**Background**

Factories move palletised goods between floor positions, conveyors and low stands, in aisles too tight for a manned truck. They want a driverless pallet stacker, a small forklift AGV, that finds its own way, lifts the pallet and charges itself. About 200 will be built a year.

**Goals**

- Carry 1,400 kg with its centre 600 mm from the fork heel.
- Set a pallet's feet on stands 800 mm high, and lift the full load that far within 15 s.
- Travel at 1.1 m/s or more, on ramps up to 2 %.
- Stop within 1.5 m, laden, from full speed on a level floor.
- Run seven hours on one charge.
- Let staff drive it by hand when a route is blocked.
- Let the battery come out at the front with the mast and drive unit in place.

**Constraints**

- Pallets: 1,200 x 800 and 1,200 x 1,000 mm, open-bottomed, entered from the short side. The two openings run from 75 to 300 mm off the centre line and are 96 mm high. Stands leave the same lanes open down to the floor.
- Width at most 1,100 mm and height at most 2,300 mm, over everything that stands out.
- It turns about its load within a radius of 1,700 mm.
- Mass with battery at most 750 kg, for the upper floors.
- Floors: dry indoor concrete with sills and dips of 5 mm.
- Supply: 48 V. The docks have two brushes, one 38 mm above the other, centred 518 mm above the floor on the truck's right.
- Safety to ISO 3691-4.
- The maker is a mid-sized truck builder that machines, cuts, forms, welds, paints and assembles. It has regular suppliers of castings, forgings, mouldings, gears, hydraulics, batteries and electronics.

**Design reasoning**

**What the load asks for**

The payload is 13.7 kN, 600 mm behind the heel. I take the truck as 650 kg, so with a 9 kg pallet the gross mass is 2,060 kg, or 20.2 kN. A 2 % ramp plus 2 % rolling resistance needs 0.04 x 20.2 = 0.81 kN at the tyre.

**Holding a pallet in a narrow aisle**

| Choice | Taken | Rejected | Why it loses |
|---|---|---|---|
| Support under the load | Forks nest over two fixed legs | Counterweight | 1,400 kg x 0.75 m, held by a mass 1.0 m ahead of the axle, needs 1,050 kg; the limit is 750 |
| | | Legs outside the pallet | 1,000 + 2 x 121 = 1,242 mm wide |
| Drive | One steered wheel, two castors | Two fixed driven wheels | They turn only about their own axle line and drag the fixed load rollers sideways |
| Lift | Short ram, chains reeved 2:1 | Direct ram | A 940 mm stroke ends about 2.1 m up, in the lidar's view |
| Tyre pressure | Springs plus a plunger on the lift's oil | Springs alone | Kept soft for the empty truck's castors, they leave 2.2 kN on the tyre; at friction 0.5 the laden truck needs about 1.9 m to stop |

The bogies stand 1,055 mm behind the body's back and the load centre 805 mm, so the load's centre lies 250 mm ahead of the bogies.

**Forks that share 96 mm with the legs**

The lowered fork top is at 88 mm and the leg's top at 74. A 6.35 mm top plate leaves 7.7 mm between them. Strength therefore goes beside the leg: each fork has two 19 mm side plates, 76 mm deep, with blade and upright in one piece. At the blade's root the stress is 6.9 kN x 600 mm / (2 x 19.05 x 76²/6) = 113 MPa, in S690. The heel's inner corner has a 60 mm radius, with no weld on its cut edge.

With the truck's own share, each leg carries about 6 kN. The 101.6 x 54 x 12.7 tube has a section modulus of 40,400 mm³ with its round corners, so at the mast it sees 6 kN x 941 mm / 40,400 = 140 MPa. Two 80 mm rollers on a rocking bogie take 3 kN each, against 4.9 kN rated.

**Lifting 940 mm inside a 1.5 m frame**

The ram's 470 mm stroke becomes 940 mm at the forks. Load and moving parts, about 1,550 kg, need 2 x 15.2 kN on a 50.8 mm piston: about 155 bar with friction. The relief valve opens at 190. At 5 l/min the forks rise at 82 mm/s. Each BL534 chain carries 7.6 kN against 49.

The carriage runs on four bearings, 354 mm apart in height. The payload's moment about the chains is 13.7 x 0.68 = 9.3 kN m, so each takes 13.2 kN, and about 13.7 with the carriage's own weight. They are rated 15 kN on a steel channel.

**One wheel that drives, steers and brakes**

- Travel: 5 N m x 28 x 0.9 gives about 125 N m, or 1.09 kN on the 230 mm wheel. 3,000 rpm gives 1.29 m/s.
- Braking: 9 N m x 28 / 0.115 m = 2.19 kN, so 1.06 m/s². That is 0.78 m, plus 0.39 m for a 0.3 s reaction.
- Steering: on a floor with high grip, turning on the spot needs about 0.6 x 4.5 kN x 25 mm = 68 N m. The servo gives 1.27 x 215 x 0.85 = 230, at 84°/s. A crossed roller bearing carries the unit.
- Suspension: the drive plate slides on two hardened posts, 15 mm down and 8 up. Springs (1.4 kN), the unit's weight (0.8) and a 14 mm plunger (2.3 at rated load) put 4.5 kN on the laden tyre. Unladen, the plunger's force falls to about 0.2 kN, which leaves weight on the castors.

**Materials and processes at 200 a year**

| Pieces | Material | Process and what it asks |
|---|---|---|
| Chassis, fork and carriage plates | S235, S355; fork sides S690 | Laser and weld, the fork sides preheated; slots and tabs locate the main plates |
| Legs, mast channels | S355 | Sawn; channels dowelled to the bulkhead for welding |
| Drive plate | S355 | Laser, weld, then mill; ring seat and gearbox bore in one set-up fix the 143 mm gear centres |
| Ring gear, pinion | 42CrMo4 | Turn and hob; pinion teeth hardened |
| Barrel, guide sleeves | S355 tube | Saw, then finish the ends |
| Ram, guide posts | Hardened shaft steel | Saw and tap |
| Gland, piston | Cast iron | Turn |
| Crosshead; axles and kingpins | C45; 42CrMo4 | Turn |
| Motor adapter | 6061 aluminium | Turn and drill |
| Skirt, console, head, battery tray | S235, DC01 | Laser and bend; rivet bushes where sheet is too thin to tap |
| Cover, deck | ABS | Vacuum-form and rout; cover sides drafted 3° |
| Battery slides | Acetal | Laser |
| IO board | FR4 | Etch and solder |

Motors, gearboxes, wheels, bearings, chains, power unit, battery, lidar, scanners and controllers are bought.

**Cables that cross moving joints**

The traction motor's cables leave over the steering axis, where ±90° bends them least, then hang in a slack loop. The fork sensors' cable runs over a pulley beside the right chain. The lift hose may bend to 75 mm radius and is laid at 100. Two looms climb the front corners, outside the battery's path.

**Building and opening it**

The chassis is welded and painted first. Bogies, castors and posts follow, then the drive unit, lowered over its posts. The posts are tightened only once the bushes have set them parallel. Cylinder, carriage, crosshead and mast tie come next; then power unit, electrical panel, skirt, bumper and post. Battery, cover and deck go on last but for the pendant: seven screws open the body, and four more free the battery to slide out.

As the drive tyre wears, a pair of half shims comes out above each castor for every 3 mm.

**Check against the brief**

Five points under the weak spots still hold up the release: the carriage's proof, the leg gusset's strain, the mast bearings under off-centre loads, the pressure switch's setting and the speed limit for tight turns.

| Target | Verdict |
|---|---|
| 1,400 kg at 600 mm | Stresses as above; proof load to be tested, and the welds' fatigue life to be worked out |
| Stands of 800 mm | Met: feet clear 1,028 − 96 = 932 mm |
| Lift within 15 s | Met: 11.5 s for the whole stroke |
| 1.1 m/s; 2 % ramp | Met: 1.29 m/s; 1.09 kN against 0.81 |
| Stop in 1.5 m | 1.17 m worked out; to be tested, as the tyre needs friction of 0.49 |
| Seven hours | 5.12 kWh x 0.85 / 600 W average = 7.3 h; to be tested |
| Driving by hand | Met: corded pendant |
| Battery out at the front | Met: eleven screws, with the leads of battery, deck and pendant unplugged |
| Pallet openings | Met: forks span 100 to 285 mm, 88 mm high; the legs lie within that span, so they fit the stands' lanes |
| Width, height | Met: about 970 mm with pendant and bumper; 2,088 mm |
| Turning radius 1,700 mm | Met: about 1,520 mm at the spot lamp |
| 750 kg | To be weighed: the specification says 580 kg, adding up the pieces gives about 650 |
| 5 mm sills and dips | Wheel travel is enough, 8 up and 15 down. From rest against a square sill the laden rollers need 2 x 3 kN x 19/35 = 3.3 kN, and the tyre grips about 2.2: the controller must back off and take a run, to be tested |
| 48 V and dock brushes | Met: strips 38 mm apart about 518 mm |
| ISO 3691-4 | To be tested: two scanners, bumper edge, three stop buttons, safety controller. No scanner sees behind the load; a risk assessment must show whether 0.3 m/s forks first is enough or a rear one is needed |
| 200 a year | Not shown until the hours per truck are worked out; the only special forming tools are for the cover, its inset and the deck |

The weak spots, and what they still need:

- In S355 the fork heel would yield at about 2.4 times the rated load; forged fork arms are held to 3. The fork sides are therefore cut from S690 plate, which gives 2.4 x 690 / 355 = 4.7. Their welds need preheating, and the carriage a proof at three times the load, off the truck.
- The leg gusset's run-out may see about 250 MPa of local compression. It needs a strain gauge.
- The mast bearings have only 9 % in hand, so overload has to be kept off them. The relief valve would let about 1,750 kg rise, so a pressure switch on the lift's oil, screwed into the suspension's plunger block, has the IO board stop the pump just above the rated load. Its setting has still to be found with weights, and the board's delay must outlast the surge of starting. The switch cannot see a load that sits to one side: with 1.3 kN to spare on 13.2 and the forks 192.5 mm from the centre line, a full load 19 mm off centre may bring one side's bearings to 15 kN. The channels must be checked for wear under such loads, and unless the buyer can keep loads closer to the centre, bearings and channels must go up a size.
- Empty, with the wheel at 90°, an emergency stop may use about 900 of the 1,000 N m that keep the truck upright. The safety controller therefore limits the speed at large steering angles, under the pendant too, and tight turns take longer. The limit's value has still to come from tests on a tethered truck; until then speed there must stay low.

design.py (build123d, millimetres) builds the pieces and their assembly, and ends with product, the parts list, where each made piece names the folder of its shop programs. Its other words: bodies: what moves as one, the first standing still; joins: how the copies of a body hold; joints: a tree, each at 0 in the pose drawn; stops: copies that meet at the end of a range; couples: gears, screws, belts and cables; followers: pushed along until they touch; rolls: how it runs on the floor; springs: their two ends; cables: drawn only; order: each copy with the way it comes from, and how far; show: about six seconds of the product at work; along: threaded on before the wire is fixed; carries: the load of its use; yearly: how many are made in a year; spec: the ratings, loads, sizes and flows of such a product; drives: what moves each axis; tools: tool points with their payload; unit: two parts of one bought reducer or screw. Part 1 of 6:

FILE: design.py
"""Laser-guided narrow-aisle pallet stacker, 1400 kg: x is the way it travels, y its left, z up."""
import functools
import math

from build123d import *


SIDES = (-1, 1)  # right, left
T2, T3, T5, T6, T8, T10, T13, T16, T19, T25 = 1.9, 3.04, 4.76, 6.35, 7.94, 9.53, 12.7, 15.88, 19.05, 25.4  # stock plate
PITCH = {3: 0.5, 4: 0.7, 5: 0.8, 6: 1, 8: 1.25, 10: 1.5, 12: 1.75, 14: 1.5, 16: 2}  # M14 is the fine oil port thread
CLEAR = {3: 3.4, 4: 4.5, 5: 5.5, 6: 6.6, 8: 9, 10: 11, 12: 13.5, 16: 17.5}
BUSHES = {4: (9.5, 3.8, 6.7), 5: (11.1, 4.4, 7.9), 8: (15.9, 6.4, 12.7)}  # rivet bushes for thin sheet: body, its height, hole
PANEL_HOLE = 22.3  # IEC 60947-5-1 button hole
EDGE = 0.5  # lead-in on turned pieces

# Chassis
HALF, FRAME_TOP, FRAME_DEEP, SIDE_DEEP, GROUND = 400, 1495, 70, 180, 20
INNER = HALF - T6
BASE_TOP, FLOOR_TOP, SHELF_TOP, TRAY_Z = 83, 256, 1267, 705  # levels inside the body
FLOOR_LOW = FLOOR_TOP - T13
NOSE_X, CORNER_R = 322, 120
WEB_Y, WELL_R = 166, 140  # tunnel and well of the steered wheel
LEDGE_W, TRAY_HALF, TRAY_LIP, TAB_Y, TAB_H = 58, 375, 42, (283, 313), 76  # battery tray and its two front tabs
TRAY_SCREWS = [(s * y, TRAY_Z + 27) for s in SIDES for y in (120, 335)]
SLIDE_AT, SLIDE_SIZE, SLIDE_SCREWS = [(109, s * 240) for s in SIDES], (170, 40, 6), [(a * 60, 0) for a in SIDES]
HOSE_HOLE, CABLE_HOLE, SWITCH_HOLES, CABLE_HOLE_D = (65, 478), (-86, 655), ((-100, 420), (-150, 1395)), 26  # through the bulkhead
LIFT_EYE, EYE_OUT, EYE_Z = (-17, 1438), 38, (1350, 1461)  # an ear for a crane's shackle, at the back of each side

# Skirt, bumper and corner scanners
SKIRT_Z, WINDOW_Z, WINDOW_X, WINDOW_Y = (84, 255), (96, 222), 150, 270
SKIRT_FRONT = [(s * 153, z) for s in SIDES for z in (107, 197)]
SKIRT_SIDE = [(18, z) for z in (152, 235)]
RAIL_X, RAIL_Y, RAIL_R, RAIL_H = 350, 434, 108, 58
BUMPER_DEEP, BUMPER_H, BUMPER_Z, BUMPER_END = 28, 62, 57, -12
BUMPER_SCREWS = [(x, s * y) for s in SIDES for x, y in ((25, 419), (165, 419), (338, 210))]
BUMPER_WAY = (255, 205)  # for the safety edge's lead
SCAN_ANGLE, SCAN_OUT, SCAN_R, SCAN_BACK, SCAN_Z, SCAN_EAR, SCAN_WING = 55, 139, 45, 70, (137, 209), 60, 100
SCAN_POSTS, SCAN_WAY = [(-55, s * 46) for s in SIDES], (205, 285)

# Bronze cover, inset and deck: a plan is (front, x of the corner's centre, corner radius)
FOOT, BELLY, BAND = (341, 190, 130), (341, 254, 68), (325, 218, 86)
COVER_Z, SHOULDER_Z, COVER_DRAFT, COVER_WALL = 258, (1134, 1194), 3, 3.3
SEAM, TRIM_R, EAR_Z, EAR_TOP = 2, 12, (1230, 1206), 1360
EAR_X, SEAM_X = FRAME_DEEP + SEAM, SIDE_DEEP + SEAM
RECESS_FOOT, RECESS_HEAD, RECESS_X, RECESS_RUN, RECESS_R, RECESS_FRONT, RECESS_CROWN = (140, 478), (215, 1148), 292, 60, 12, 322, 1700
SHOULDER_R, LIP_R, COVE_R = 30, 9, 6  # blends at the shoulder, and at the lip and floor of the recess
INSET_T, INSET_EDGE = 2, [(62, 452), (134, 648), (196, 902), (220, 1156)]
COVER_SCREW, CORD_HOLE, COVER_PEG, BLOCK_T = (255, 1282), (120, 1281), (296, 195), 19
RIM_TILT, DECK_GAP, DECK_Z, DECK_WALL, DECK_EDGE = 14, 1, 1380, 3, 12
DECK_ROWS = ((1280, 0), (1334, 3), (1400, 54))  # height, and how far the deck has drawn in
DECK_SCREWS, BROW_Z = [(x, s * y) for s in SIDES for x, y in ((105, 150), (175, 230))], 1366
DECK_STOPS, DECK_KEY = [(115, s * 322) for s in SIDES], (200, -312)
STOP_BRACKET, STOP_SLOT = (38, 32, 70), 32  # steel under each stop button: behind it, ahead of it, across

# Post, console and head
POST_X, POST_W, POST_WALL, HEAD_Z = 100, 101.6, T6, (1788, 1788 + T5 + 90 + T3)
POST_MID, POST_FRONT = POST_X + POST_W / 2, POST_X + POST_W
POST_SCREWS = [(POST_MID + a * 65, s * 70) for s in SIDES for a in SIDES]
CONSOLE_X, CONSOLE_HALF, CONSOLE_Z, CONSOLE_WAY = 282, 262, (1381, 1660), 1500
CONSOLE_BOLTS = [(s * 32, z) for s in SIDES for z in (1420, 1630)]
CONSOLE_SCREWS = [(222, z) for z in (1410, 1470)]
SCREEN, GAUGE = (-58, 1558, 250, 160), (192, 1555, 96, 86)  # y, z, width, height
BUTTON_Z, BUTTON_Y, BUTTON_STEP, CONSOLE_STOP = 1446, -170, 60, (210, 1440)
TOWER_X, TOWER_R, TOWER_Z, TOWER_SCREWS = 250, 35, (1496, 1554, 1606, 1658), (1508, 1542)
HEAD_X, HEAD_HALF, LIDAR_X = (17, 272), 90, 212
HEAD_PILLARS = [(x, s * 72) for s in SIDES for x in (165, 250)]
LIDAR_SCREWS = [(a * 30, s * 30) for s in SIDES for a in SIDES]
SPOT_X, SPOT_Z, SPOT_R, SPOT_DIP, SPOT_FOOT = 408, 1828, 52, 64, [(-24, s * 16) for s in SIDES]
CAMERA_X = 46
PENDANT_X, PENDANT_Z, HOLDER_SCREWS = 48, 900, [(s * 32, -38) for s in SIDES]
PLATE_AT, PLATE_SIZE, CHARGE_AT = (88, 518), (144, 88, 16), [(47, 390), (122, 390)]
STRIP_SIZE, STRIP_SUNK, STRIP_STUDS, STUD_BOSS = (128, 22, 4), 3, [(40, s * 19) for s in SIDES], 18  # the charging plate's copper strips
FAN_AT, FAN_PITCH = (100, 1115), 105

# Mast, legs and forks, lowered
TRACK, LEG_W, LEG_H, LEG_WALL, LEG_LENGTH = 192.5, 101.6, 53.975, 12.7, 950  # the lowered forks stay 6 mm or more off every part of a leg
LEG_TOP = GROUND + LEG_H
GUSSET_L, GUSSET_TOP = 72, 150
ROLLER_D, ROLLER_W, BOGIE_AT, BOGIE_ARM, BOGIE_ROCK = 80, 75, (-1055, 36), 53, 5  # each pair of rollers rocks on a pin between them
BOGIE_STOP, ROCKER_GAP, CHEEK_X, CHEEK_Z = 28, 1, (-1080, -810), (15, 60)
MAST_W, MAST_FLANGE, MAST_WALL, MAST_OUT, MAST_TOP = 114.3, 44.45, 12.7, 238, 1484  # each channel stands on its leg
MAST_IN = MAST_OUT - MAST_FLANGE
MAST_PINS, PIN_BORE, PIN_DEEP = (160, 790, 1330), 7.97, 14  # dowels set the channels' spacing for welding
TIE_LOW, TIE_SCREWS = 1410, [(-MAST_W / 2 + s * 22, 1440) for s in SIDES]
FINGER = 25  # ISO 13854: the least gap between the carriage and the tie, or the outside of a channel
FORK_L, FORK_W, FORK_TOP, HEEL_X = 1150, 185, 88, -205  # for EN 13698 pallets: 570 over the forks
FORK_LOW, FORK_TIP, NOSE_L, NOSE_HALF, NOSE_H = FORK_TOP - T6, HEEL_X - FORK_L, 100, 45, 32
FORK_IN, FORK_DEEP, FORK_EAR, HEEL_R, HEEL_Z, HEEL_SLOT = FORK_W / 2 - T19, 76, 70, 60, 96, 290
THROAT_X, THROAT_TOP, UPRIGHT_X, UPRIGHT_R, TIP_WAY = -155, 222, -68, 100, (-170, 56)
RIB_X, RIB_Z, BRACE_Z = -MAST_W - FINGER - 1, 228, 430
HEEL_HALF, HEEL_TOP, HEEL_IN = 335, 700, HEEL_X + T10
CONDUIT_D, CONDUIT_WALL, CONDUIT_X = 12.7, 1.2, (FORK_TIP + NOSE_L + 15, HEEL_X - 25)
CONDUIT_AT = (TRACK - FORK_IN + CONDUIT_D / 2, FORK_LOW - CONDUIT_D / 2)
GUIDE_D, GUIDE_W, GUIDE_OFF, STUB_D, STUB_L, STUB_PITCH, STUB_TAIL = 88.4, 30, 4.75, 45, 18, 26, 48
GUIDE_Y, GUIDE_PLAY = MAST_IN - GUIDE_OFF - T19, MAST_W - 2 * MAST_WALL - GUIDE_D
GUIDE_AT = [((GUIDE_PLAY - MAST_W) / 2, 126), ((-GUIDE_PLAY - MAST_W) / 2, 480)]  # the lower roller bears forward, the upper one back
CAM_Z, TRIP = (340, 380), 3  # a cam on the roller plate trips each limit switch this far from the end of the stroke
STROKE, LIFT_NOW, HEEL_EYE, HUB_Z = 940, 155, 116, 308

# Single-acting lift cylinder with two leaf chains, reeved 2:1
REEVE, RAM_X, RAM_D, BARREL_D, BARREL_BORE, BARREL_Z, PORT_Z, STAY_Z = 2, -75, 38.1, 63.5, 50.8, 135, 110, 580
PISTON_Z, PISTON_H, GLAND_IN, GLAND_H, GLAND_D, GLAND_PCD = 145, 60, 12, 50, 100, 84
BARREL_TOP = PISTON_Z + PISTON_H + STROKE / REEVE + GLAND_IN
COLLAR_TOP, MOUTH_D, MOUTH_DEEP = BARREL_TOP - 8, 51.2, 40  # the mouth stands clear of the collar's welds; its face and its H8 seat are ground after welding
WELD_LAND, WELD_GAP = 0.8, 3  # the barrel stands on a narrow step of the base, which sets the root gap of a 45 degree groove and melts into the root run
STRAP_SCREWS = [(RAM_X + 22, s * 48) for s in SIDES]
CROSS_Z, CROSS_D, CHAIN_Y, CHAIN_R, CHAIN_H, SHEAVE_BORE, SHEAVE_W, PULLEY_W = 870, 62, 60, 50, 15, 40, 38, 15
ANCHOR_PIN, LEAD_D = 50, 8
LEAD_Y = -CHAIN_Y - (SHEAVE_W + PULLEY_W) / 2  # the fork sensors' cable runs over a pulley beside the right chain
LEAD_CLIPS = (RAM_X - CHAIN_R, HUB_Z + 25), (LEAD_Y, 740)  # on the fork's upright, and on the bulkhead
SEAT_TOP, SEAT_TABS, SEAT_TAB_W = LEG_TOP - 10, [s * 80 for s in SIDES], 40
PACK_X, PACK_Y, PACK_Z = 85, 315, 480
PACK_SCREWS = [(PACK_Y + s * 69, PACK_Z + a * 80) for s in SIDES for a in SIDES]
HOSE_D, HOSE_R, HOSE_SKEW, HOSE_CLIP_Z, HOSE_PILLAR = 13.4, 100, 13, 340, 65  # EN 857 2SC DN6, 400 bar, least bend radius 75
BANJO_L, BANJO_AT, BANJO_REACH, HOSE_END_L, HOSE_PORT, SENSE_PORT = 30, 18, 30, 42, (17, 0), (-40, 17)  # the last two: x and z on the manifold

# Steered wheel and its suspension
STEER_X, WHEEL_R, WHEEL_W, WHEEL_PCD = 160, 115, 75, 80
MODULE, GEAR_TEETH, PINION_TEETH, BACKLASH, PINION_ANGLE = 2, 123, 20, 0.1, 58
STEER_BOX_RATIO, BEVEL_RATIO, HELICAL_RATIO, IDLER_Y = 35, 8, 3.5, 70
GEAR_Z, GEAR_W, SLEW_Z, SLEW_B, SLEW_BORE, SLEW_OD, SLEW_PCI, SLEW_PCO = 284, 20, 306, 28, 115, 240, 139, 217
DRIVE_Z, SLEW_SEAT = SLEW_Z + SLEW_B, 2  # the slewing ring sits in a milled recess
DRIVE_TOP, MOTOR_Z, MOTOR_PCD, MOTOR_PILOT, NECK_D = DRIVE_Z - SLEW_SEAT + T16, 368, 145, 110, 70
MOTOR_L, BRAKE_L, ENCODER_L, BUNDLE_D = 180, 57, 40, 25
GEARBOX_BOLTS = [(a * 85, s * 28) for s in SIDES for a in SIDES]
STEER_BOLTS = [(a * 34, s * 34) for s in SIDES for a in SIDES]
STEER_SHAFT, STEER_PILOT, KEY_W, PINION_W, PINION_L = 18, 50, 6, 24, 49
LUG_ANGLE, LUG_Z, LUG_D, LUG_L, LUG_R = 210, 356, 12, 40, 96
STOP_R, STOP_SIZE, STOP_ANGLE = 106, (42, 24), 106  # the lug meets a block at 94 degrees
SPRING_Y, DROP, RISE, GUIDE_POST_D, BALL_SEAT = 194, 15, 8, 31.75, 7  # the wheel may drop for dips and wear, and rise for sills
SLEEVE_D, SLEEVE_WALL, SLEEVE_L, BUSH_D, BUSH_L = 47.625, 6.35, 280, 35.72, 19.05
SLEEVE_Z = FLOOR_TOP + DROP
CAP_Z, CAP_SPIGOT, CAP_H = SLEEVE_Z + SLEEVE_L + RISE, 6, 18
SPRING_D, SPRING_WIRE, SPRING_COILS, SPRING_FREE = 84, 8, 7, 270  # 13.6 N/mm, 0.72 kN each as fitted: the castors keep over half of the empty body's weight
SPRING_FITTED = CAP_Z + CAP_SPIGOT - DRIVE_TOP
GUIDE_STAY_Z, CAP_TAPS, BUNDLE_AT = CAP_Z + CAP_H, [(a * 24, 0) for a in SIDES], (250, -SPRING_Y)
STAY_SCREWS = [(s * y, GUIDE_STAY_Z + 34) for s in SIDES for y in (120, 165)]
# A plunger on the lift's oil adds to the springs in step with the load: the wheel bears 2.4 kN empty and 4.5 kN laden
PLUNGER_D, PLUNGER_SPARE, LOAD_SIZE, LOAD_Z = 14, 1, (44, 50, 62), DRIVE_TOP + RISE + 4
LOAD_X, LOAD_SCREWS = T6 + LOAD_SIZE[0] / 2, [(s * 17, LOAD_Z + z) for s in SIDES for z in (10, 52)]

# Castors
CASTOR_X, CASTOR_Y, CASTOR_TRAIL, CASTOR_R, CASTOR_W, CASTOR_PCD = 125, 285, 32, 62.5, 50, 80
CASTOR_GAP, CROWN_Z, SWIVEL_Z, CASTOR_SHIMS = CASTOR_W + 6, 135, 155, 2  # a pair of half shims comes out for each 3 mm that the drive tyre wears
SWIVEL_TOP = FLOOR_LOW - CASTOR_SHIMS * T3
SWIVEL_L = SWIVEL_TOP - SWIVEL_Z

# Electrics
PANEL_X, PANEL_HALF, PANEL_Z, PANEL_STUDS = T6 + 12, 360, (1040, 1256), (6, 12)
PANEL_SCREWS = [(s * 348, z) for s in SIDES for z in (1055, 1241)]
BOARD_AT, BOARD_SIZE, BOARD_T, BOARD_LIFT = (255, 1148), (130, 150), 1.6, 10
BOARD_HOLES = [(a * (BOARD_SIZE[0] / 2 - 5), b) for a in SIDES for b in (5 - BOARD_SIZE[1] / 2, 0, BOARD_SIZE[1] / 2 - 5)]
BOARD_PLUGS = {"J1": (-52, 58), "J2": (-49, -2), "J3": (-52, -48), "J4": (52, -54), "J5": (52, 10), "J6": (52, 32), "J7": (52, 56), "J8": (-52, 30), "J9": (52, -28), "J10": (52, -14)}
BATTERY_X, BATTERY_SIZE = 116, (186, 560, 300)
BATTERY_Z, BATTERY_FRONT = TRAY_Z + T5 + SLIDE_SIZE[2], BATTERY_X + BATTERY_SIZE[0] / 2
BATTERY_SCREWS = [(s * sum(TAB_Y) / 2, TRAY_Z + z) for s in SIDES for z in (34, 60)]
LOOM_X, LOOM_Y, LOOM_LUGS = 233, 322, (780, 1000)  # the looms climb in the front corners, clear of the battery's way out
EAR_T, EAR_OUT = 2, 7  # the mounting ears of boxed units


# ---------------------------------------------------------------- planes and patterns
def level(z):
    """Sketch x and y; the plate grows upward."""
    return Plane.XY.offset(z)


def front(x):
    """Sketch y and z; the plate grows forward."""
    return Plane.YZ.offset(x)


def side(y):
    """Sketch x and z; the plate grows toward -y."""
    return Plane.XZ.offset(-y)


def sides(y, thick):
    """A plate from y outward on the right and on the left."""
    return [side(-y).location, side(y + thick).location]


def along(point, way):
    return Plane(origin=point, z_dir=way).location


def flip(p):
    return (p[0], -p[1])


def polar(r, angle):
    return (r * math.cos(math.radians(angle)), r * math.sin(math.radians(angle)))


def ring(pcd, count, start=0):
    return [polar(pcd / 2, start + 360 * k / count) for k in range(count)]


def corners(w, h):
    return [(a * w / 2, b * h / 2) for a in SIDES for b in SIDES]


def moved(points, by):
    return [(x + by[0], y + by[1]) for x, y in points]


def seen(place, points):
    """Points of a place, as x and y of the level below it."""
    return [tuple((place * Pos(*p)).position)[:2] for p in points]


UP, DOWN, AHEAD, BACK, LEFT, RIGHT = (0, 0, 1), (0, 0, -1), (1, 0, 0), (-1, 0, 0), (0, 1, 0), (0, -1, 0)
FLIPPED, ON = Rot(180, 0, 0), (Align.CENTER, Align.CENTER, Align.MIN)
RIM = Plane((EAR_X, 0, EAR_TOP), x_dir=AHEAD, z_dir=UP).rotated((0, RIM_TILT, 0))  # where deck and cover meet
RAISED, EXTENDED, STEER = Pos(0, 0, LIFT_NOW), Pos(0, 0, LIFT_NOW / REEVE), Pos(STEER_X, 0, 0)
STEER_BOX = STEER * Rot(0, 0, PINION_ANGLE) * Pos(MODULE * (GEAR_TEETH + PINION_TEETH) / 2, 0, 0)
SCANNERS = [Pos(NOSE_X - CORNER_R, s * (HALF - CORNER_R), 0) * Rot(0, 0, s * SCAN_ANGLE) * Pos(SCAN_OUT, 0, 0) for s in SIDES]
CASTORS = [Pos(CASTOR_X, s * CASTOR_Y, 0) for s in SIDES]
BULK_IN, BULK_OUT, PANEL_FACE = front(T6).location, Plane((0, 0, 0), RIGHT, BACK).location, front(PANEL_X + T3).location

# Boxed units: place, width, height, depth, sockets, what it is, grams, finish
UNITS = {
    "Traction drive": (PANEL_FACE * Pos(-268, 1148), 130, 180, 65, 4, "servo drive 48 V, 40 A, 100 A peak, CAN, safe torque off", 1900, "black anodised aluminium"),
    "Steering drive": (PANEL_FACE * Pos(-150, 1148), 90, 150, 45, 4, "servo drive 48 V, 12 A, 36 A peak, CAN, safe torque off", 700, "black anodised aluminium"),
    "Vehicle controller": (PANEL_FACE * Pos(-32, 1148), 130, 180, 55, 4, "navigation controller 24 V 30 W, Ethernet and CAN", 1300, "blue paint"),
    "Control fuses": (PANEL_FACE * Pos(61, 1148), 36, 150, 40, 5, "distribution block 24 V with four fused ways: 7.5, 3, 4 and 5 A", 160, "grey plastic"),
    "Safety controller": (PANEL_FACE * Pos(130, 1196), 80, 84, 95, 4, "two-channel safety controller 24 V, PL d, with speed and angle monitor, relay output and monitored two-pole 2 A outputs", 550, "yellow plastic"),
    "Ethernet switch": (PANEL_FACE * Pos(130, 1086), 80, 60, 35, 3, "Ethernet switch 24 V, 8 ports, four of them with fused 24 V power, 60 W in all", 350, "grey paint"),
    "Main fuse": (BULK_IN * Pos(-305, 320), 40, 80, 38, 2, "fuse 125 A 80 V in its holder", 200, "clear plastic"),
    "Main contactor": (BULK_IN * Pos(-300, 450), 66, 90, 75, 3, "contactor 48 V 200 A, coil 24 V with varistor, mirror contact", 750, "black plastic"),
    "Charge contactor": (BULK_IN * Pos(-222, 425), 50, 66, 46, 3, "contactor 48 V 125 A, coil 24 V", 400, "black plastic"),
    "Precharge relay": (BULK_IN * Pos(-222, 522), 44, 50, 30, 3, "precharge relay 48 V with 22 ohm 50 W resistor and 5 A fuse, coil 24 V", 150, "aluminium"),
    "Branch fuses": (BULK_IN * Pos(-364, 458), 44, 64, 32, 4, "fuse block 80 V: 15 A for the converter, 40 A for the steering drive", 120, "black plastic"),
    "Converter": (BULK_IN * Pos(-315, 590), 110, 120, 42, 2, "DC converter 48 V to 24 V, 350 W, isolated, with remote on input", 900, "aluminium"),
    "Wireless client": (Pos(215, 150, SHELF_TOP), 70, 80, 30, 1, "wireless client 24 V with built-in aerials", 280, "white plastic"),
    "Sounder": (Pos(225, -160, SHELF_TOP), 60, 60, 40, 1, "sounder 24 V 5 W", 150, "black plastic"),
    "Height encoder": (BULK_OUT * Pos(118, 325), 56, 70, 58, 0, "draw-wire encoder 1.25 m, CAN", 400, "aluminium"),
    "Lower limit switch": (BULK_OUT * Pos(GUIDE_Y + 7, CAM_Z[0] + TRIP), 18, 26, 9, 0, "inductive switch 24 V, flat, 7 mm range", 30, "orange plastic"),
    "Upper limit switch": (BULK_OUT * Pos(GUIDE_Y + 7, CAM_Z[1] + STROKE - TRIP), 18, 26, 9, 0, "inductive switch 24 V, flat, 7 mm range", 30, "orange plastic"),
    "Zero switch": (STEER * Rot(0, 0, LUG_ANGLE) * Pos(LUG_R + 11.5, 0, DRIVE_TOP), 18, 26, 15, 0, "inductive switch 24 V, block, 5 mm range", 35, "orange plastic"),
    "Heel sensor": (RAISED * front(HEEL_IN).location * Pos(0, HEEL_EYE) * Rot(0, 0, 90), 26, 34, 24, 1, "photoelectric sensor 24 V, diffuse", 50, "blue plastic"),
    "Sensor hub": (RAISED * front(HEEL_IN).location * Pos(0, HUB_Z), 40, 34, 12, 1, "sensor distributor 24 V, three M8 sockets and one trunk cable", 60, "black plastic"),
    "Docking sensor": (front(NOSE_X + T3).location * Pos(0, 228) * Rot(0, 0, 90), 24, 30, 9, 0, "infrared transceiver 24 V", 30, "dark grey plastic"),
}
TIP_SENSOR = (24, 26, 20, 1)
TIPS = [RAISED * front(FORK_TIP + T5).location * Pos(s * TRACK, FORK_LOW - NOSE_H / 2) * Rot(0, 0, 90) for s in SIDES]


def ear_holes(w, h):
    return [(u, s * (h / 2 + EAR_OUT)) for s in SIDES for u in ((8 - w / 2, w / 2 - 8) if w > 100 else (0,))]


def unit_screws(*names):
    return [UNITS[n][0] * Pos(*p, EAR_T) for n in names for p in ear_holes(*UNITS[n][1:3])]


def unit_taps(plane, *names):
    return [tuple(plane.to_local_coords(p.position))[:2] for p in unit_screws(*names)]


PANEL_UNITS = ("Traction drive", "Steering drive", "Vehicle controller", "Control fuses", "Safety controller", "Ethernet switch")
BULK_UNITS = ("Main fuse", "Main contactor", "Charge contactor", "Precharge relay", "Branch fuses", "Converter", "Height encoder", "Lower limit switch", "Upper limit switch")
SHELF_UNITS = ("Wireless client", "Sounder")
HEEL_UNITS = ("Heel sensor", "Sensor hub")


def clip_size(d):
    """A P-clip's loop lies this far from its screw, and this high."""
    return d / 2 + 8.5, d / 2 + 2.8


LEAD_TAPS = (LEAD_CLIPS[0][0] - clip_size(LEAD_D)[0], LEAD_CLIPS[0][1]), (LEAD_CLIPS[1][0] - clip_size(LEAD_D)[0], LEAD_CLIPS[1][1])
BUNDLE_TAP = (BUNDLE_AT[0] - clip_size(BUNDLE_D)[0], BUNDLE_AT[1])
PORT_FACE, PORT_Y = 24, BARREL_D / 2 - 2.5  # spot face for the banjo's seal
HOSE_TAP = (PORT_Y + BANJO_AT + clip_size(HOSE_D)[0], HOSE_CLIP_Z)


# ---------------------------------------------------------------- features
def shape(*points, r=0):
    """A closed outline, its corners rounded by r or by a point's third number."""
    with BuildSketch(mode=Mode.PRIVATE) as outline:
        with BuildLine():
            Polyline(*[p[:2] for p in points], close=True)
        make_face()
        for p in points:
            if radius := p[2] if len(p) > 2 else r:
                fillet(outline.vertices().sort_by_distance((*p[:2], 0))[0], radius)
    face = outline.sketch_local.face()
    return Sketch([face if face.normal_at().Z > 0 else -face])


def both_sides(*half, axis=1):
    """The points of one half, then their mirror image."""
    return [*half, *[tuple(-v if k == axis else v for k, v in enumerate(p)) for p in half[::-1]]]


def strip(points, thick, r):
    """The section of bent sheet: points run anticlockwise along its outside, r is the inside radius."""
    ways = [(Vector(b) - Vector(a)).normalized() for a, b in zip(points, points[1:])]
    lefts = [Vector(-w.Y, w.X) for w in ways]
    inside = [Vector(p) + (a + b) * (thick / (1 + a.dot(b))) for p, a, b in zip(points, [lefts[0], *lefts], [*lefts, lefts[-1]])]
    bent = [0 < k < len(points) - 1 for k in range(len(points))]
    return shape(*[(*p, (r + thick) * b) for p, b in zip(points, bent)], *[(p.X, p.Y, r * b) for p, b in zip(inside, bent)][::-1])


def holes(d, *points):
    """Round holes in the sketch under way; a hole of a thread's own diameter is tapped."""
    with Locations(*points):
        Circle(d / 2, mode=Mode.SUBTRACT)


def window(at, w, h, r):
    with Locations(at):
        RectangleRounded(w, h, r, mode=Mode.SUBTRACT)


def rod(d, z0, z1, at=(0, 0), mode=Mode.ADD):
    with Locations((*at, min(z0, z1))):
        Cylinder(d / 2, abs(z1 - z0), align=ON, mode=mode)


def bore(d, z0, z1, *points):
    for at in points or [(0, 0)]:
        rod(d, z0, z1, at, Mode.SUBTRACT)


def block(x, y, z, mode=Mode.ADD):
    with Locations((sum(x) / 2, sum(y) / 2, sum(z) / 2)):
        Box(abs(x[1] - x[0]), abs(y[1] - y[0]), abs(z[1] - z[0]), mode=mode)


def pilot_depth(d, depth):
    return depth + 3 * PITCH[d]


def tap_drill(d):
    return round(d - PITCH[d] + 0.01, 1)


def tapped(d, depth, *places):
    """Blind threads, each going down the -z of its place, with the pilot and its point beyond."""
    r, deep = tap_drill(d) / 2, pilot_depth(d, depth)
    with BuildPart(mode=Mode.PRIVATE) as tool:
        revolve(Plane.XZ * shape((0, 2), (d / 2, 2), (d / 2, -depth), (r, -depth), (r, -deep), (0, -deep - 0.6 * r)), Axis.Z)
    for place in places:
        add(place * tool.part, mode=Mode.SUBTRACT)


def contour(steps, inside=False):
    """Radius and z along steps (diameter, from, to), with a lead-in on each edge that stands out."""
    points, out = [], -1 if inside else 1
    for k, (d, z0, z1) in enumerate(steps):
        for z, other, way in ((z0, k - 1, 1), (z1, k + 1, -1)):
            proud = not 0 <= other < len(steps) or out * (d - steps[other][0]) > 3 * EDGE
            points += [(d / 2 - out * EDGE, z), (d / 2, z + way * EDGE)][::way] if proud else [(d / 2, z)]
    return points


def turn(outside, inside=()):
    """Revolves the piece under way from its outer and inner steps."""
    within = contour(inside, True) if inside else [(0, outside[0][1]), (0, outside[-1][2])]
    revolve(Plane.XZ * shape(*contour(outside), *within[::-1]), Axis.Z)


def gear_outline(teeth):
    """Involute teeth of 20 degrees, one of them on +x."""
    pitch, alpha = MODULE * teeth / 2, math.radians(20)
    base, root, tip = pitch * math.cos(alpha), pitch - 1.25 * MODULE, pitch + MODULE

    def half(r):
        a = math.acos(min(base / r, 1))
        return math.degrees((math.pi * MODULE / 2 - BACKLASH) / (2 * pitch) + math.tan(alpha) - alpha - math.tan(a) + a)

    start = max(base, root)
    radii, edges = (start, (start + tip) / 2, tip), []
    for k in range(teeth):
        mid, step = 360 * k / teeth, 360 / teeth
        rise, fall = [polar(r, mid - half(r)) for r in radii], [polar(r, mid + half(r)) for r in radii[::-1]]
        gap = [fall[-1], *([polar(root, mid + half(root)), polar(root, mid + step - half(root))] if base > root else []), polar(start, mid + step - half(start))]
        edges += [Edge.make_three_point_arc(*rise), Edge.make_line(rise[-1], fall[0]), Edge.make_three_point_arc(*fall), *map(Edge.make_line, gap, gap[1:])]
    return Face(Wire(edges))


def folded_box(length, width, deep, thick):
    """A lid with its outside on z = 0 and four sides folded up; the long sides close the corners."""
    bend = 2 * thick
    for plane, span, run in ((Plane.YZ, width, length), (Plane.XZ, length, width)):
        extrude(plane * strip([(-span / 2, deep), (-span / 2, 0), (span / 2, 0), (span / 2, deep)], thick, thick), run / 2 - bend, both=True)
    reach = length / 2 - thick - 0.4
    for s in SIDES:
        block((-reach, reach), (s * width / 2, s * (width / 2 - thick)), (bend + thick, deep))


def make_bulkhead():
    with BuildPart() as bulkhead:
        with BuildSketch():
            add(shape(*both_sides((TRACK + LEG_W / 2 + 20, GROUND, 10), (INNER, BASE_TOP - T10), (INNER, FRAME_TOP - T3 - 0.2), axis=0)))
            with Locations(*[(y, SEAT_TOP - T25 / 2) for y in SEAT_TABS]):
                Rectangle(SEAT_TAB_W + 0.3, T25 + 0.3, mode=Mode.SUBTRACT)
            holes(30, HOSE_HOLE)
            holes(CABLE_HOLE_D, *SWITCH_HOLES, CABLE_HOLE)
            holes(8.2, *[(s * (MAST_OUT - MAST_WALL / 2), z) for s in SIDES for z in MAST_PINS])
            holes(8, *TRAY_SCREWS, *STAY_SCREWS)
            holes(CLEAR[6], *LOAD_SCREWS)
            holes(6, *PACK_SCREWS, *PANEL_SCREWS, LEAD_TAPS[1], HOSE_TAP)
            holes(4, *unit_taps(front(0), *BULK_UNITS))
        extrude(amount=T6)
    return bulkhead.part


def side_outline():
    return shape((0, BASE_TOP), (WINDOW_X - 10, BASE_TOP), (WINDOW_X - 10, WINDOW_Z[1] + 6, 6), (SIDE_DEEP, WINDOW_Z[1] + 6, 6), (SIDE_DEEP, EAR_Z[1] - SEAM, TRIM_R),
                 (FRAME_DEEP, EAR_Z[0] - SEAM), (FRAME_DEEP, FRAME_TOP, 6), (0, FRAME_TOP), (0, EYE_Z[1]), (-EYE_OUT, EYE_Z[1], 18), (-EYE_OUT, EYE_Z[0] + EYE_OUT, 25), (0, EYE_Z[0]))


PLATE_SCREWS = moved(corners(PLATE_SIZE[0] - 14, PLATE_SIZE[1] - 14), PLATE_AT)
FAN_SCREWS = moved(corners(FAN_PITCH, FAN_PITCH), FAN_AT)


def make_right_side():
    with BuildPart() as plate:
        with BuildSketch():
            add(side_outline())
            holes(6, *SKIRT_SIDE, *moved(HOLDER_SCREWS, (PENDANT_X, PENDANT_Z)))
            holes(4, *PLATE_SCREWS)
            holes(PANEL_HOLE, *CHARGE_AT)
            holes(STUD_BOSS + 1, *moved(STRIP_STUDS, PLATE_AT))
            holes(20, LIFT_EYE)
        extrude(amount=T6)
    return plate.part


def make_left_side():
    with BuildPart() as plate:
        with BuildSketch():
            add(side_outline())
            holes(6, *SKIRT_SIDE)
            holes(4, *FAN_SCREWS)
            holes(20, LIFT_EYE)
            with Locations(FAN_AT), GridLocations(0, 15, 1, 7):  # fan grille
                SlotOverall(86, 7, mode=Mode.SUBTRACT)
        extrude(amount=T6)
    return plate.part


def make_base_plate():
    with BuildPart() as plate:
        with BuildSketch():
            add(shape(*both_sides((T6, RAIL_Y - 1, 5), (RAIL_X - 1, RAIL_Y - 1, RAIL_R))))
            with Locations((STEER_X, 0)):  # long enough for the wheel to come off its hub and drop out
                SlotOverall(2 * WELL_R + 44, 2 * WELL_R, rotation=90, mode=Mode.SUBTRACT)
            holes(202, *[(CASTOR_X, s * CASTOR_Y) for s in SIDES])
            holes(36, *[(STEER_X, s * SPRING_Y) for s in SIDES])  # way for the guide posts' screws
            holes(13, BUMPER_WAY)
            holes(6, *BUMPER_SCREWS)
        extrude(amount=T10)
    return plate.part


def make_floor_plate():
    with BuildPart() as plate:
        with BuildSketch():
            add(shape(*both_sides((T6, INNER), (NOSE_X, INNER, CORNER_R))))
            holes(2 * WELL_R, (STEER_X, 0))
            holes(15, *[(STEER_X, s * SPRING_Y) for s in SIDES])  # the guide posts are set to their bushes, then tightened from below
            holes(8, COVER_PEG, flip(COVER_PEG))
            holes(26, SCAN_WAY, flip(SCAN_WAY))
            for castor, scanner in zip(CASTORS, SCANNERS):
                holes(38, *seen(castor, [(0, 0)]))
                holes(CLEAR[8], *seen(castor, ring(CASTOR_PCD, 4, 45)))
                holes(CLEAR[5], *seen(scanner, SCAN_POSTS))
        extrude(amount=T13)
    return plate.part


def make_web():
    with BuildPart() as web:
        with BuildSketch():
            add(shape((T6, BASE_TOP), (NOSE_X - T6, BASE_TOP), (NOSE_X - T6, FLOOR_LOW), (T6, FLOOR_LOW)))
            window((250, 190), 70, 50, 15)
        extrude(amount=T8)
    return web.part


def make_front_plate():
    with BuildPart() as plate:
        with BuildSketch():
            add(shape(*both_sides((WEB_Y + 20, BASE_TOP), (WEB_Y + 20, FLOOR_LOW), axis=0)))
            holes(6, *SKIRT_FRONT)
            window((0, 184), 90, 102, 10)  # for the wheel's screws and the docking sensor's lead
        extrude(amount=T6)
    return plate.part


def make_tray_ledge():
    with BuildPart() as ledge:
        with BuildSketch():
            add(shape((T6, INNER - LEDGE_W), (SIDE_DEEP - 5, INNER - LEDGE_W, 10), (SIDE_DEEP - 5, INNER), (T6, INNER)))
        extrude(amount=T13)
    return ledge.part


def make_loom_lug():
    x = LOOM_X - 7
    with BuildPart() as lug:
        with BuildSketch():
            add(shape((135, INNER), (135, INNER - 16, 4), (x - 24, INNER - 34, 8), (x - 24, LOOM_Y - 6, 4), (x, LOOM_Y - 6, 4), (x, INNER - 14, 4), (SIDE_DEEP - 4, INNER - 7), (SIDE_DEEP - 4, INNER)))
            holes(7, *[(x - 12, LOOM_Y + 8 + 18 * k) for k in range(3)])  # for cable straps
        extrude(amount=T6)
    return lug.part


SHELF_WAYS = [(215, s * 262) for s in SIDES] + [(110, -235)]


def make_top_shelf():
    with BuildPart() as shelf:
        with BuildSketch():
            add(hood_plan(*BAND, COVER_WALL + 0.5, EAR_X - SEAM))
            add(shape(*both_sides((T6, INNER), (EAR_X - SEAM, INNER))))
            holes(70, (POST_MID, 0))
            holes(36, *SHELF_WAYS)
            holes(6, *POST_SCREWS)
            holes(6, *DECK_SCREWS)
            holes(4, *unit_taps(level(0), *SHELF_UNITS))
        extrude(amount=T6)
    return shelf.part


def make_cover_lug():
    with BuildPart() as lug:
        with BuildSketch():
            add(shape(*both_sides((12, SHELF_TOP - COVER_SCREW[1]), (12, 11, 5), axis=0)))
            holes(6, (0, 0))
        extrude(amount=T6)
    return lug.part


def make_stop_bracket():
    """Stands on the shelf and takes a blow on a stop button; the deck brings the button's nut into its slot from the front."""
    (back, ahead, wide), top = STOP_BRACKET, DECK_Z - DECK_WALL - SHELF_TOP
    with BuildPart() as bracket:
        extrude(Plane.XZ * strip([(ahead, top), (-back, top), (-back, 0)], T5, 6), wide / 2, both=True)
        with BuildSketch(level(top)):
            with Locations((ahead / 2, 0)):
                SlotCenterToCenter(ahead, STOP_SLOT)
        extrude(amount=-T5, mode=Mode.SUBTRACT)
    return bracket.part


def make_frame_cap():
    with BuildPart() as cap:
        extrude(Plane.XZ * strip([(FRAME_DEEP, EAR_TOP + 10), (FRAME_DEEP, FRAME_TOP), (0, FRAME_TOP)], T3, T3), INNER, both=True)
    return cap.part


CHANNEL_PINS = [along((a * MAST_W / 2, MAST_WALL / 2, z - LEG_TOP), (a, 0, 0)) for a in SIDES for z in MAST_PINS]  # in both edges, so that it serves either side


def make_mast_channel():
    with BuildPart() as channel:
        with BuildSketch():
            add(shape(*both_sides((MAST_W / 2, 0), (MAST_W / 2, MAST_FLANGE), (MAST_W / 2 - MAST_WALL, MAST_FLANGE), (MAST_W / 2 - MAST_WALL, MAST_WALL), axis=0)))
        extrude(amount=MAST_TOP - LEG_TOP)
        with BuildSketch(Plane.XZ):
            with Locations(*moved(TIE_SCREWS, (MAST_W / 2, -LEG_TOP))):
                Circle(5)
        extrude(amount=-MAST_WALL, mode=Mode.SUBTRACT)
        with Locations(*CHANNEL_PINS):
            Hole(PIN_BORE / 2, PIN_DEEP + 3)
    return channel.part


def make_mast_tie():
    with BuildPart() as tie:
        out = MAST_OUT + T5
        extrude(Plane.YZ * strip([(out, TIE_LOW), (out, FRAME_TOP), (-out, FRAME_TOP), (-out, TIE_LOW)], T5, 6), MAST_W, dir=BACK)
        with BuildSketch(Plane.XZ):
            with Locations(*TIE_SCREWS):
                Circle(CLEAR[10] / 2)
        extrude(amount=out, both=True, mode=Mode.SUBTRACT)
    return tie.part


def make_leg():
    with BuildPart() as leg:
        with BuildSketch(Plane.YZ):
            RectangleRounded(LEG_W, LEG_H, LEG_WALL + 1)
            RectangleRounded(LEG_W - 2 * LEG_WALL, LEG_H - 2 * LEG_WALL, 1, mode=Mode.SUBTRACT)
        extrude(amount=-LEG_LENGTH)
    return leg.part


def make_leg_cheek():
    low, high = CHEEK_Z
    with BuildPart() as cheek:
        with BuildSketch():
            add(shape((CHEEK_X[0], low, 20), (-LEG_LENGTH, low), (CHEEK_X[1], GROUND + 20, 6), (CHEEK_X[1], LEG_TOP - 20, 6), (-LEG_LENGTH + 60, high), (CHEEK_X[0], high, 20)))
            holes(20, BOGIE_AT)
            holes(8, (BOGIE_AT[0] + BOGIE_STOP, BOGIE_AT[1]))
        extrude(amount=T10)
    return cheek.part


def make_leg_gusset():
    """Behind a channel's foot; its hollow edge runs out along the leg, where the weld is ground flush."""
    with BuildPart() as gusset:
        with BuildSketch():
            with BuildLine():
                Polyline((-GUSSET_L, LEG_TOP + 2), (-GUSSET_L, LEG_TOP), (0, LEG_TOP), (0, GUSSET_TOP), (-6, GUSSET_TOP))
                TangentArc((-GUSSET_L, LEG_TOP + 2), (-6, GUSSET_TOP), tangent=polar(1, 12))
            make_face()
        extrude(amount=T13, dir=UP)
    return gusset.part


def make_ram_seat():
    """Its tabs lie in the bulkhead's slots and its ends set the legs' spacing; the inner forks' heels come down behind it."""
    leg, fork, notch, (a, b) = TRACK - LEG_W / 2, TRACK - FORK_W / 2 - 10, UPRIGHT_X - 2, (SEAT_TABS[1] + s * SEAT_TAB_W / 2 for s in SIDES)
    with BuildPart() as seat:
        with BuildSketch():
            add(shape(*both_sides((0, a), (T6, a), (T6, b), (0, b), (0, leg), (notch, leg), (notch, fork, 10), (-MAST_W, fork - 20, 15))))
            holes(CLEAR[12], (RAM_X, 0))
        extrude(amount=T25)
    return seat.part


def make_ram_stay():
    """A half-round seat for the barrel, which is stood in from behind."""
    with BuildPart() as stay:
        with BuildSketch():
            add(shape(*both_sides((0, 65), (RAM_X, 65, 8))))
            holes(BARREL_D + 0.3, (RAM_X, 0))
            holes(8, *STRAP_SCREWS)
        extrude(amount=T10)
    return stay.part


def make_ram_strap():
    """Lies under the stay and closes its seat; its back is cut away for the chain lugs to pass."""
    gap = BARREL_D + 0.3
    with BuildPart() as strap:
        with BuildSketch():
            add(shape(*both_sides((RAM_X + 34, 60, 8), (RAM_X - 3, 60, 20), (RAM_X - 44, 18, 20))))
            with Locations((RAM_X + gap / 2, 0)):
                SlotCenterToCenter(gap, gap, mode=Mode.SUBTRACT)
            holes(CLEAR[8], *STRAP_SCREWS)
        extrude(amount=T10)
    return strap.part


# ---------------------------------------------------------------- carriage, one weldment
FORK_SIDES_Y = [s * (TRACK + a * (FORK_IN + T19 / 2)) for s in SIDES for a in SIDES]


def make_heel_plate():
    """Three tongues stop the pallet; they end above the forks and clear of the heels."""
    tongue = TRACK + 30
    with BuildPart() as plate:
        with BuildSketch():
            add(shape(*both_sides((tongue, HEEL_Z, 10), (tongue, THROAT_TOP, 30), (HEEL_HALF, THROAT_TOP, 25), (HEEL_HALF, HEEL_TOP, 30), axis=0)))
            for y in FORK_SIDES_Y[1:3]:
                window((y, THROAT_TOP / 2), 90, THROAT_TOP, 30)
            with Locations(*[(y, HEEL_SLOT) for y in FORK_SIDES_Y]):  # slots locate the fork sides
                Rectangle(T19 + 0.2, HEEL_SLOT, align=(Align.CENTER, Align.MAX), mode=Mode.SUBTRACT)
            window((0, 565), 310, 190, 40)
            holes(16.5, (0, HEEL_EYE))
            holes(4, *moved(unit_taps(front(0), *HEEL_UNITS), (0, -LIFT_NOW)))
        extrude(amount=T10)
    return plate.part


def make_fork_top():
    """It lies between the fork's sides, and is as wide as the fork beyond them. It is welded from below;
    two ears carry those welds on past the heel, to end where the uprights are neither pulled nor pressed."""
    with BuildPart() as top:
        with BuildSketch():
            add(shape(*both_sides((15, FORK_IN - 25, 20), (FORK_EAR, FORK_IN - 6), (FORK_EAR, FORK_IN), (NOSE_L - FORK_L, FORK_IN), (NOSE_L - FORK_L, FORK_W / 2), (-FORK_L, NOSE_HALF, 11))))
            window((BOGIE_AT[0] - HEEL_X, 0), 2 * BOGIE_ARM + ROLLER_D, ROLLER_W + 24, 12)
        extrude(amount=T6)
    return top.part


def make_fork_side():
    """Blade and upright in one. The heel's radius is let into the upright, so that it is wide and clear of the pallet; its cut edge is dressed."""
    tip, low = FORK_TIP + NOSE_L, FORK_TOP - FORK_DEEP
    with BuildPart() as bar:
        with BuildSketch():
            add(shape((tip, FORK_TOP), (tip, FORK_LOW - NOSE_H), (BOGIE_AT[0] + 35, FORK_LOW - NOSE_H), (-440, low), (UPRIGHT_X, low, UPRIGHT_R), (UPRIGHT_X, RIB_Z + T25, 60), (RIB_X, BRACE_Z), (HEEL_IN, BRACE_Z),
                      (HEEL_IN, HEEL_SLOT), (HEEL_X, HEEL_SLOT), (HEEL_X, THROAT_TOP), (THROAT_X, THROAT_TOP, 45), (THROAT_X, FORK_TOP, HEEL_R)))
            holes(11, TIP_WAY, (GUIDE_AT[0][0] - STUB_TAIL, GUIDE_AT[0][1]))  # for the tip sensor's lead, and the key of a stub screw
            holes(6, LEAD_TAPS[0])
        extrude(amount=T19)
    return bar.part


def make_conduit():
    """Carries a tip sensor's lead along the inside corner of a fork."""
    return make_tube(CONDUIT_D, CONDUIT_D - 2 * CONDUIT_WALL, CONDUIT_X[1] - CONDUIT_X[0])


def make_fork_nose():
    with BuildPart() as nose:
        extrude(strip([(NOSE_L - 2.2, FORK_W / 2 - 1), (0, NOSE_HALF), (0, -NOSE_HALF), (NOSE_L - 2.2, 1 - FORK_W / 2)], T5, 6), NOSE_H)
        with BuildSketch(Plane.YZ):
            with Locations((0, NOSE_H / 2)):
                Circle(7)  # the sensor looks through here
            with Locations(*[(v, NOSE_H / 2) for _, v in ear_holes(*TIP_SENSOR[:2])]):
                Circle(2)
        extrude(amount=T5, mode=Mode.SUBTRACT)
    return nose.part


def make_roller_plate():
    low, top, edge, cam = FORK_LOW, GUIDE_AT[1][1] + 40, -20, -12
    with BuildPart() as plate:
        with BuildSketch():
            add(shape((HEEL_IN, HEEL_Z), (-MAST_W, low, 30), (edge, low, 15), (edge, CAM_Z[0]), (cam, CAM_Z[0]), (cam, CAM_Z[1]), (edge, CAM_Z[1]), (edge, top, 15), (-MAST_W - 16, top, 30), (HEEL_IN, BRACE_Z + 40)))
            holes(STUB_D, *GUIDE_AT)
            holes(8, *moved(GUIDE_AT, (-STUB_TAIL, 0)))
            window((-80, 300), 60, 180, 29)
            with Locations(*[(RIB_X, z + T13 / 2) for z in (RIB_Z, BRACE_Z)]):  # the rib and the brace run through
                Rectangle(RIB_X - HEEL_X, T13 + 0.2, align=(Align.MAX, Align.CENTER), mode=Mode.SUBTRACT)
        extrude(amount=T19)
    return plate.part


def make_carriage_brace():
    """Lies on all four fork sides and ties the roller plates together, round the back of the cylinder and chains."""
    out = TRACK + FORK_W / 2
    with BuildPart() as brace:
        with BuildSketch():
            add(shape(*both_sides((HEEL_IN, out), (RIB_X, out, 5), (RIB_X, GUIDE_Y), (-22, GUIDE_Y), (-22, 128, 8), (-146, 105, 20))))
        extrude(amount=T13)
    return brace.part


def make_carriage_rib():
    """Runs through a roller plate and hands it the pull of both sides of its fork."""
    with BuildPart() as rib:
        with BuildSketch():
            add(shape(*both_sides((HEEL_IN, FORK_IN), (RIB_X, FORK_IN))))
        extrude(amount=T13)
    return rib.part

def make_chain_lug():
    x, inside = RAM_X - CHAIN_R, CHAIN_Y - 20
    with BuildPart() as lug:
        with BuildSketch():
            add(shape((HEEL_IN, inside), (x + 21, inside, 16), (x + 21, TRACK - FORK_W / 2), (HEEL_IN, TRACK - FORK_W / 2)))
            holes(CLEAR[16], (x, CHAIN_Y))
        extrude(amount=T25)
    return lug.part


STUB_TAPS = [(0, s * STUB_PITCH / 2) for s in SIDES]


def make_stub_plate():
    """Draws a mast bearing's stub home, and clocks it so that its side roller runs upright."""
    with BuildPart() as plate:
        with BuildSketch():
            add(shape(*both_sides((31, 31, 16), (-24, 31, 12), (-STUB_TAIL - 14, 14, 10))))
            holes(CLEAR[8], *STUB_TAPS, (-STUB_TAIL, 0))
            holes(6.6, (0, 0))  # for the key that sets the side roller
        extrude(amount=T6)
    return plate.part


# ---------------------------------------------------------------- lift ram
SOCKET, SOCKET_D, CROSS_SEAT, CROSS_HEAD = 25, RAM_D + 0.04, 15, 26  # the rod's ground outside centres the piston
RAM_Z, BARREL_L = PISTON_Z + PISTON_H - SOCKET, BARREL_TOP - BARREL_Z
RAM_L = CROSS_Z - CROSS_SEAT - RAM_Z
RAM_ENDS = [(RAM_D / 2 - EDGE, 0), (RAM_D / 2, 2)], [(RAM_D / 2, RAM_L - 2), (RAM_D / 2 - EDGE, RAM_L)]  # lead-ins for the wiper and the sockets
SHOULDER, BASE_H, ROOT_R = BARREL_Z - SEAT_TOP, PISTON_Z - SEAT_TOP, BARREL_BORE / 2 + WELD_LAND
RAM_BASE = [(BARREL_D, 0, SHOULDER), (BARREL_BORE - 0.3, SHOULDER, BASE_H)]
WELD_GROOVE = [(BARREL_D / 2, SHOULDER - WELD_GAP - (BARREL_D / 2 - ROOT_R)), (ROOT_R, SHOULDER - WELD_GAP), (ROOT_R, SHOULDER)]
BASE_RIM = [*contour(RAM_BASE)[:2], *WELD_GROOVE, *contour(RAM_BASE)[4:]]
OIL_D, PORT_DEEP, RAM_TAP, PISTON_TAP, LEAD_IN = 8, 12, 30, 19, 1.5
MOUTH = [(MOUTH_D / 2 + LEAD_IN, BARREL_L), (MOUTH_D / 2, BARREL_L - LEAD_IN), (MOUTH_D / 2, BARREL_L - MOUTH_DEEP), (BARREL_BORE / 2, BARREL_L - MOUTH_DEEP - LEAD_IN)]  # with lead-ins for the piston seal
GLAND_L, VENT_Z = GLAND_IN + GLAND_H, GLAND_IN + 5
GLAND = [(MOUTH_D - 0.04, 0, GLAND_IN), (GLAND_D, GLAND_IN, GLAND_L)], [(41, 0, VENT_Z + 3), (RAM_D + 0.1, VENT_Z + 3, GLAND_L - 5), (46, GLAND_L - 5, GLAND_L)]
VENT = along((0, -GLAND_D / 2, VENT_Z), RIGHT)
PISTON = [(BARREL_BORE - 0.3, 0, PISTON_H)]  # closed toward the oil, so that its seal is the only one
SEAL_GROOVE = (41.3, 6, 13)  # for the 2 inch piston seal
CROSS_HALF, CROSS_SOCKET, CROSS_SINK = CHAIN_Y - SHEAVE_W / 2, RAM_D + 0.4, 20
CROSSHEAD = [(SHEAVE_BORE - 0.02, LEAD_Y - PULLEY_W / 2 - 0.5, -CROSS_HALF), (CROSS_D, -CROSS_HALF, CROSS_HALF), (SHEAVE_BORE - 0.02, CROSS_HALF, CROSS_HALF + SHEAVE_W - 0.3)]


def make_barrel():
    with BuildPart() as barrel:
        revolve(Plane.XZ * shape((BARREL_BORE / 2, 0), (BARREL_D / 2, 0), (BARREL_D / 2, BARREL_L), *MOUTH), Axis.Z)
    return barrel.part


def make_ram_base():
    with BuildPart() as base:
        revolve(Plane.XZ * shape((0, 0), *BASE_RIM, (0, BASE_H)), Axis.Z)
        tapped(12, 20, FLIPPED)
        bore(OIL_D, PORT_Z - SEAT_TOP - 5, BASE_H)
        port = along((0, PORT_Y, PORT_Z - SEAT_TOP), LEFT)
        tapped(14, PORT_DEEP, port)  # ISO 9974 port M14 x 1.5
        with Locations(port):
            Cylinder(PORT_FACE / 2, 5, align=ON, mode=Mode.SUBTRACT)
            Hole(3, PORT_Y)
    return base.part


def make_ram_collar():
    """The gland's screws pull on it, and it has an ear for the fixed end of each chain.
    A 4.5 mm fillet on each face welds it to the barrel; the threads lie outside these, and are cut after welding."""
    with BuildPart() as collar:
        with BuildSketch():
            Circle(GLAND_D / 2)
            add(shape(*both_sides((CHAIN_R + 20, CHAIN_Y + 20, 16), (CHAIN_R - 24, CHAIN_Y + 20, 16), (-12, GLAND_D / 2 - 4))))
            holes(BARREL_D + 0.3, (0, 0))
            holes(8, *ring(GLAND_PCD, 4, 45))
            holes(CLEAR[16], *[(CHAIN_R, s * CHAIN_Y) for s in SIDES])
        extrude(amount=T25)
    return collar.part


def make_gland():
    with BuildPart() as gland:
        turn(*GLAND)
        with Locations(VENT):  # the rod side breathes through here
            Hole(2.5, 8)
            Hole(tap_drill(5) / 2, GLAND_D / 2)
        bore(CLEAR[8], GLAND_IN, GLAND_L, *ring(GLAND_PCD, 4, 45))
    return gland.part


def make_ram():
    with BuildPart() as ram:
        revolve(Plane.XZ * shape((0, 0), *RAM_ENDS[0], *RAM_ENDS[1], (0, RAM_L)), Axis.Z)
        tapped(16, RAM_TAP, FLIPPED)
        tapped(12, RAM_TAP, Pos(0, 0, RAM_L))
    return ram.part


def make_crosshead():
    """The sheaves' axle, along z; the ram enters from +y."""
    with BuildPart() as axle:
        turn(CROSSHEAD)
        tapped(10, SHAFT_TAP, Pos(0, 0, CROSSHEAD[0][1]) * FLIPPED, Pos(0, 0, CROSSHEAD[-1][2]))
        for d, y, way in ((CROSS_SOCKET, CROSS_SEAT, LEFT), (CROSS_SINK, -CROSS_HEAD, RIGHT), (CLEAR[12], -CROSS_HEAD, LEFT)):
            with Locations(along((0, y, 0), way)):
                Cylinder(d / 2, CROSS_D, align=ON, mode=Mode.SUBTRACT)
    return axle.part


def make_piston():
    with BuildPart() as piston:
        turn(PISTON)
        bore(SOCKET_D, PISTON_H - SOCKET, PISTON_H)
        chamfer(piston.faces().sort_by(Axis.Z)[-1].inner_wires()[0].edges(), EDGE)
        tapped(16, PISTON_TAP, Pos(0, 0, PISTON_H - SOCKET))
        d, z0, z1 = SEAL_GROOVE
        revolve(Plane.XZ * shape((d / 2, z0), (BARREL_BORE / 2, z0), (BARREL_BORE / 2, z1), (d / 2, z1)), Axis.Z, mode=Mode.SUBTRACT)
    return piston.part


# ---------------------------------------------------------------- steered wheel
GEAR_BOSS = SLEW_Z - GEAR_Z
RING_GEAR = [(MODULE * (GEAR_TEETH + 2), 0, GEAR_W), (166, GEAR_W, GEAR_BOSS), (SLEW_BORE - 0.04, GEAR_BOSS, GEAR_BOSS + 4)], [(NECK_D, 0, GEAR_BOSS + 4)]
PINION = [(MODULE * (PINION_TEETH + 2), 0, PINION_W), (32, PINION_W, PINION_L)], [(STEER_SHAFT, 0, PINION_L)]
ADAPTER_H = MOTOR_Z - DRIVE_Z
ADAPTER = [(SLEW_BORE - 0.04, -4, 0), (166, 0, ADAPTER_H)], [(80, -4, ADAPTER_H - 4), (MOTOR_PILOT, ADAPTER_H - 4, ADAPTER_H)]
POST_L, POST_TAPS = CAP_Z - FLOOR_TOP - BALL_SEAT, (30, 66)  # the long top screw draws the spring down
SPRING_CAP = [(SPRING_D - 2 * SPRING_WIRE - 2, 0, CAP_SPIGOT), (SPRING_D + 2, CAP_SPIGOT, CAP_H)], [(CLEAR[12], 0, CAP_H)]
BUSH_Z = (BALL_SEAT + 1, SLEEVE_L - BUSH_L)  # the lower bush stays on the post when the wheel drops
SLEEVE = [(SLEEVE_D, 0, SLEEVE_L)], [(BUSH_D, 0, BUSH_Z[0] + BUSH_L), (SLEEVE_D - 2 * SLEEVE_WALL, BUSH_Z[0] + BUSH_L, BUSH_Z[1]), (BUSH_D, BUSH_Z[1], SLEEVE_L)]
KEY_TO, SINK, SHAFT_TAP = STEER_SHAFT / 2 + 2.8, 9, 24  # DIN 6885 keyway
STEER_BOX_AT = seen(Pos(-STEER_X, 0, 0) * STEER_BOX, [(0, 0), *STEER_BOLTS])
ZERO_TAPS = moved(unit_taps(level(0), "Zero switch"), (-STEER_X, 0))
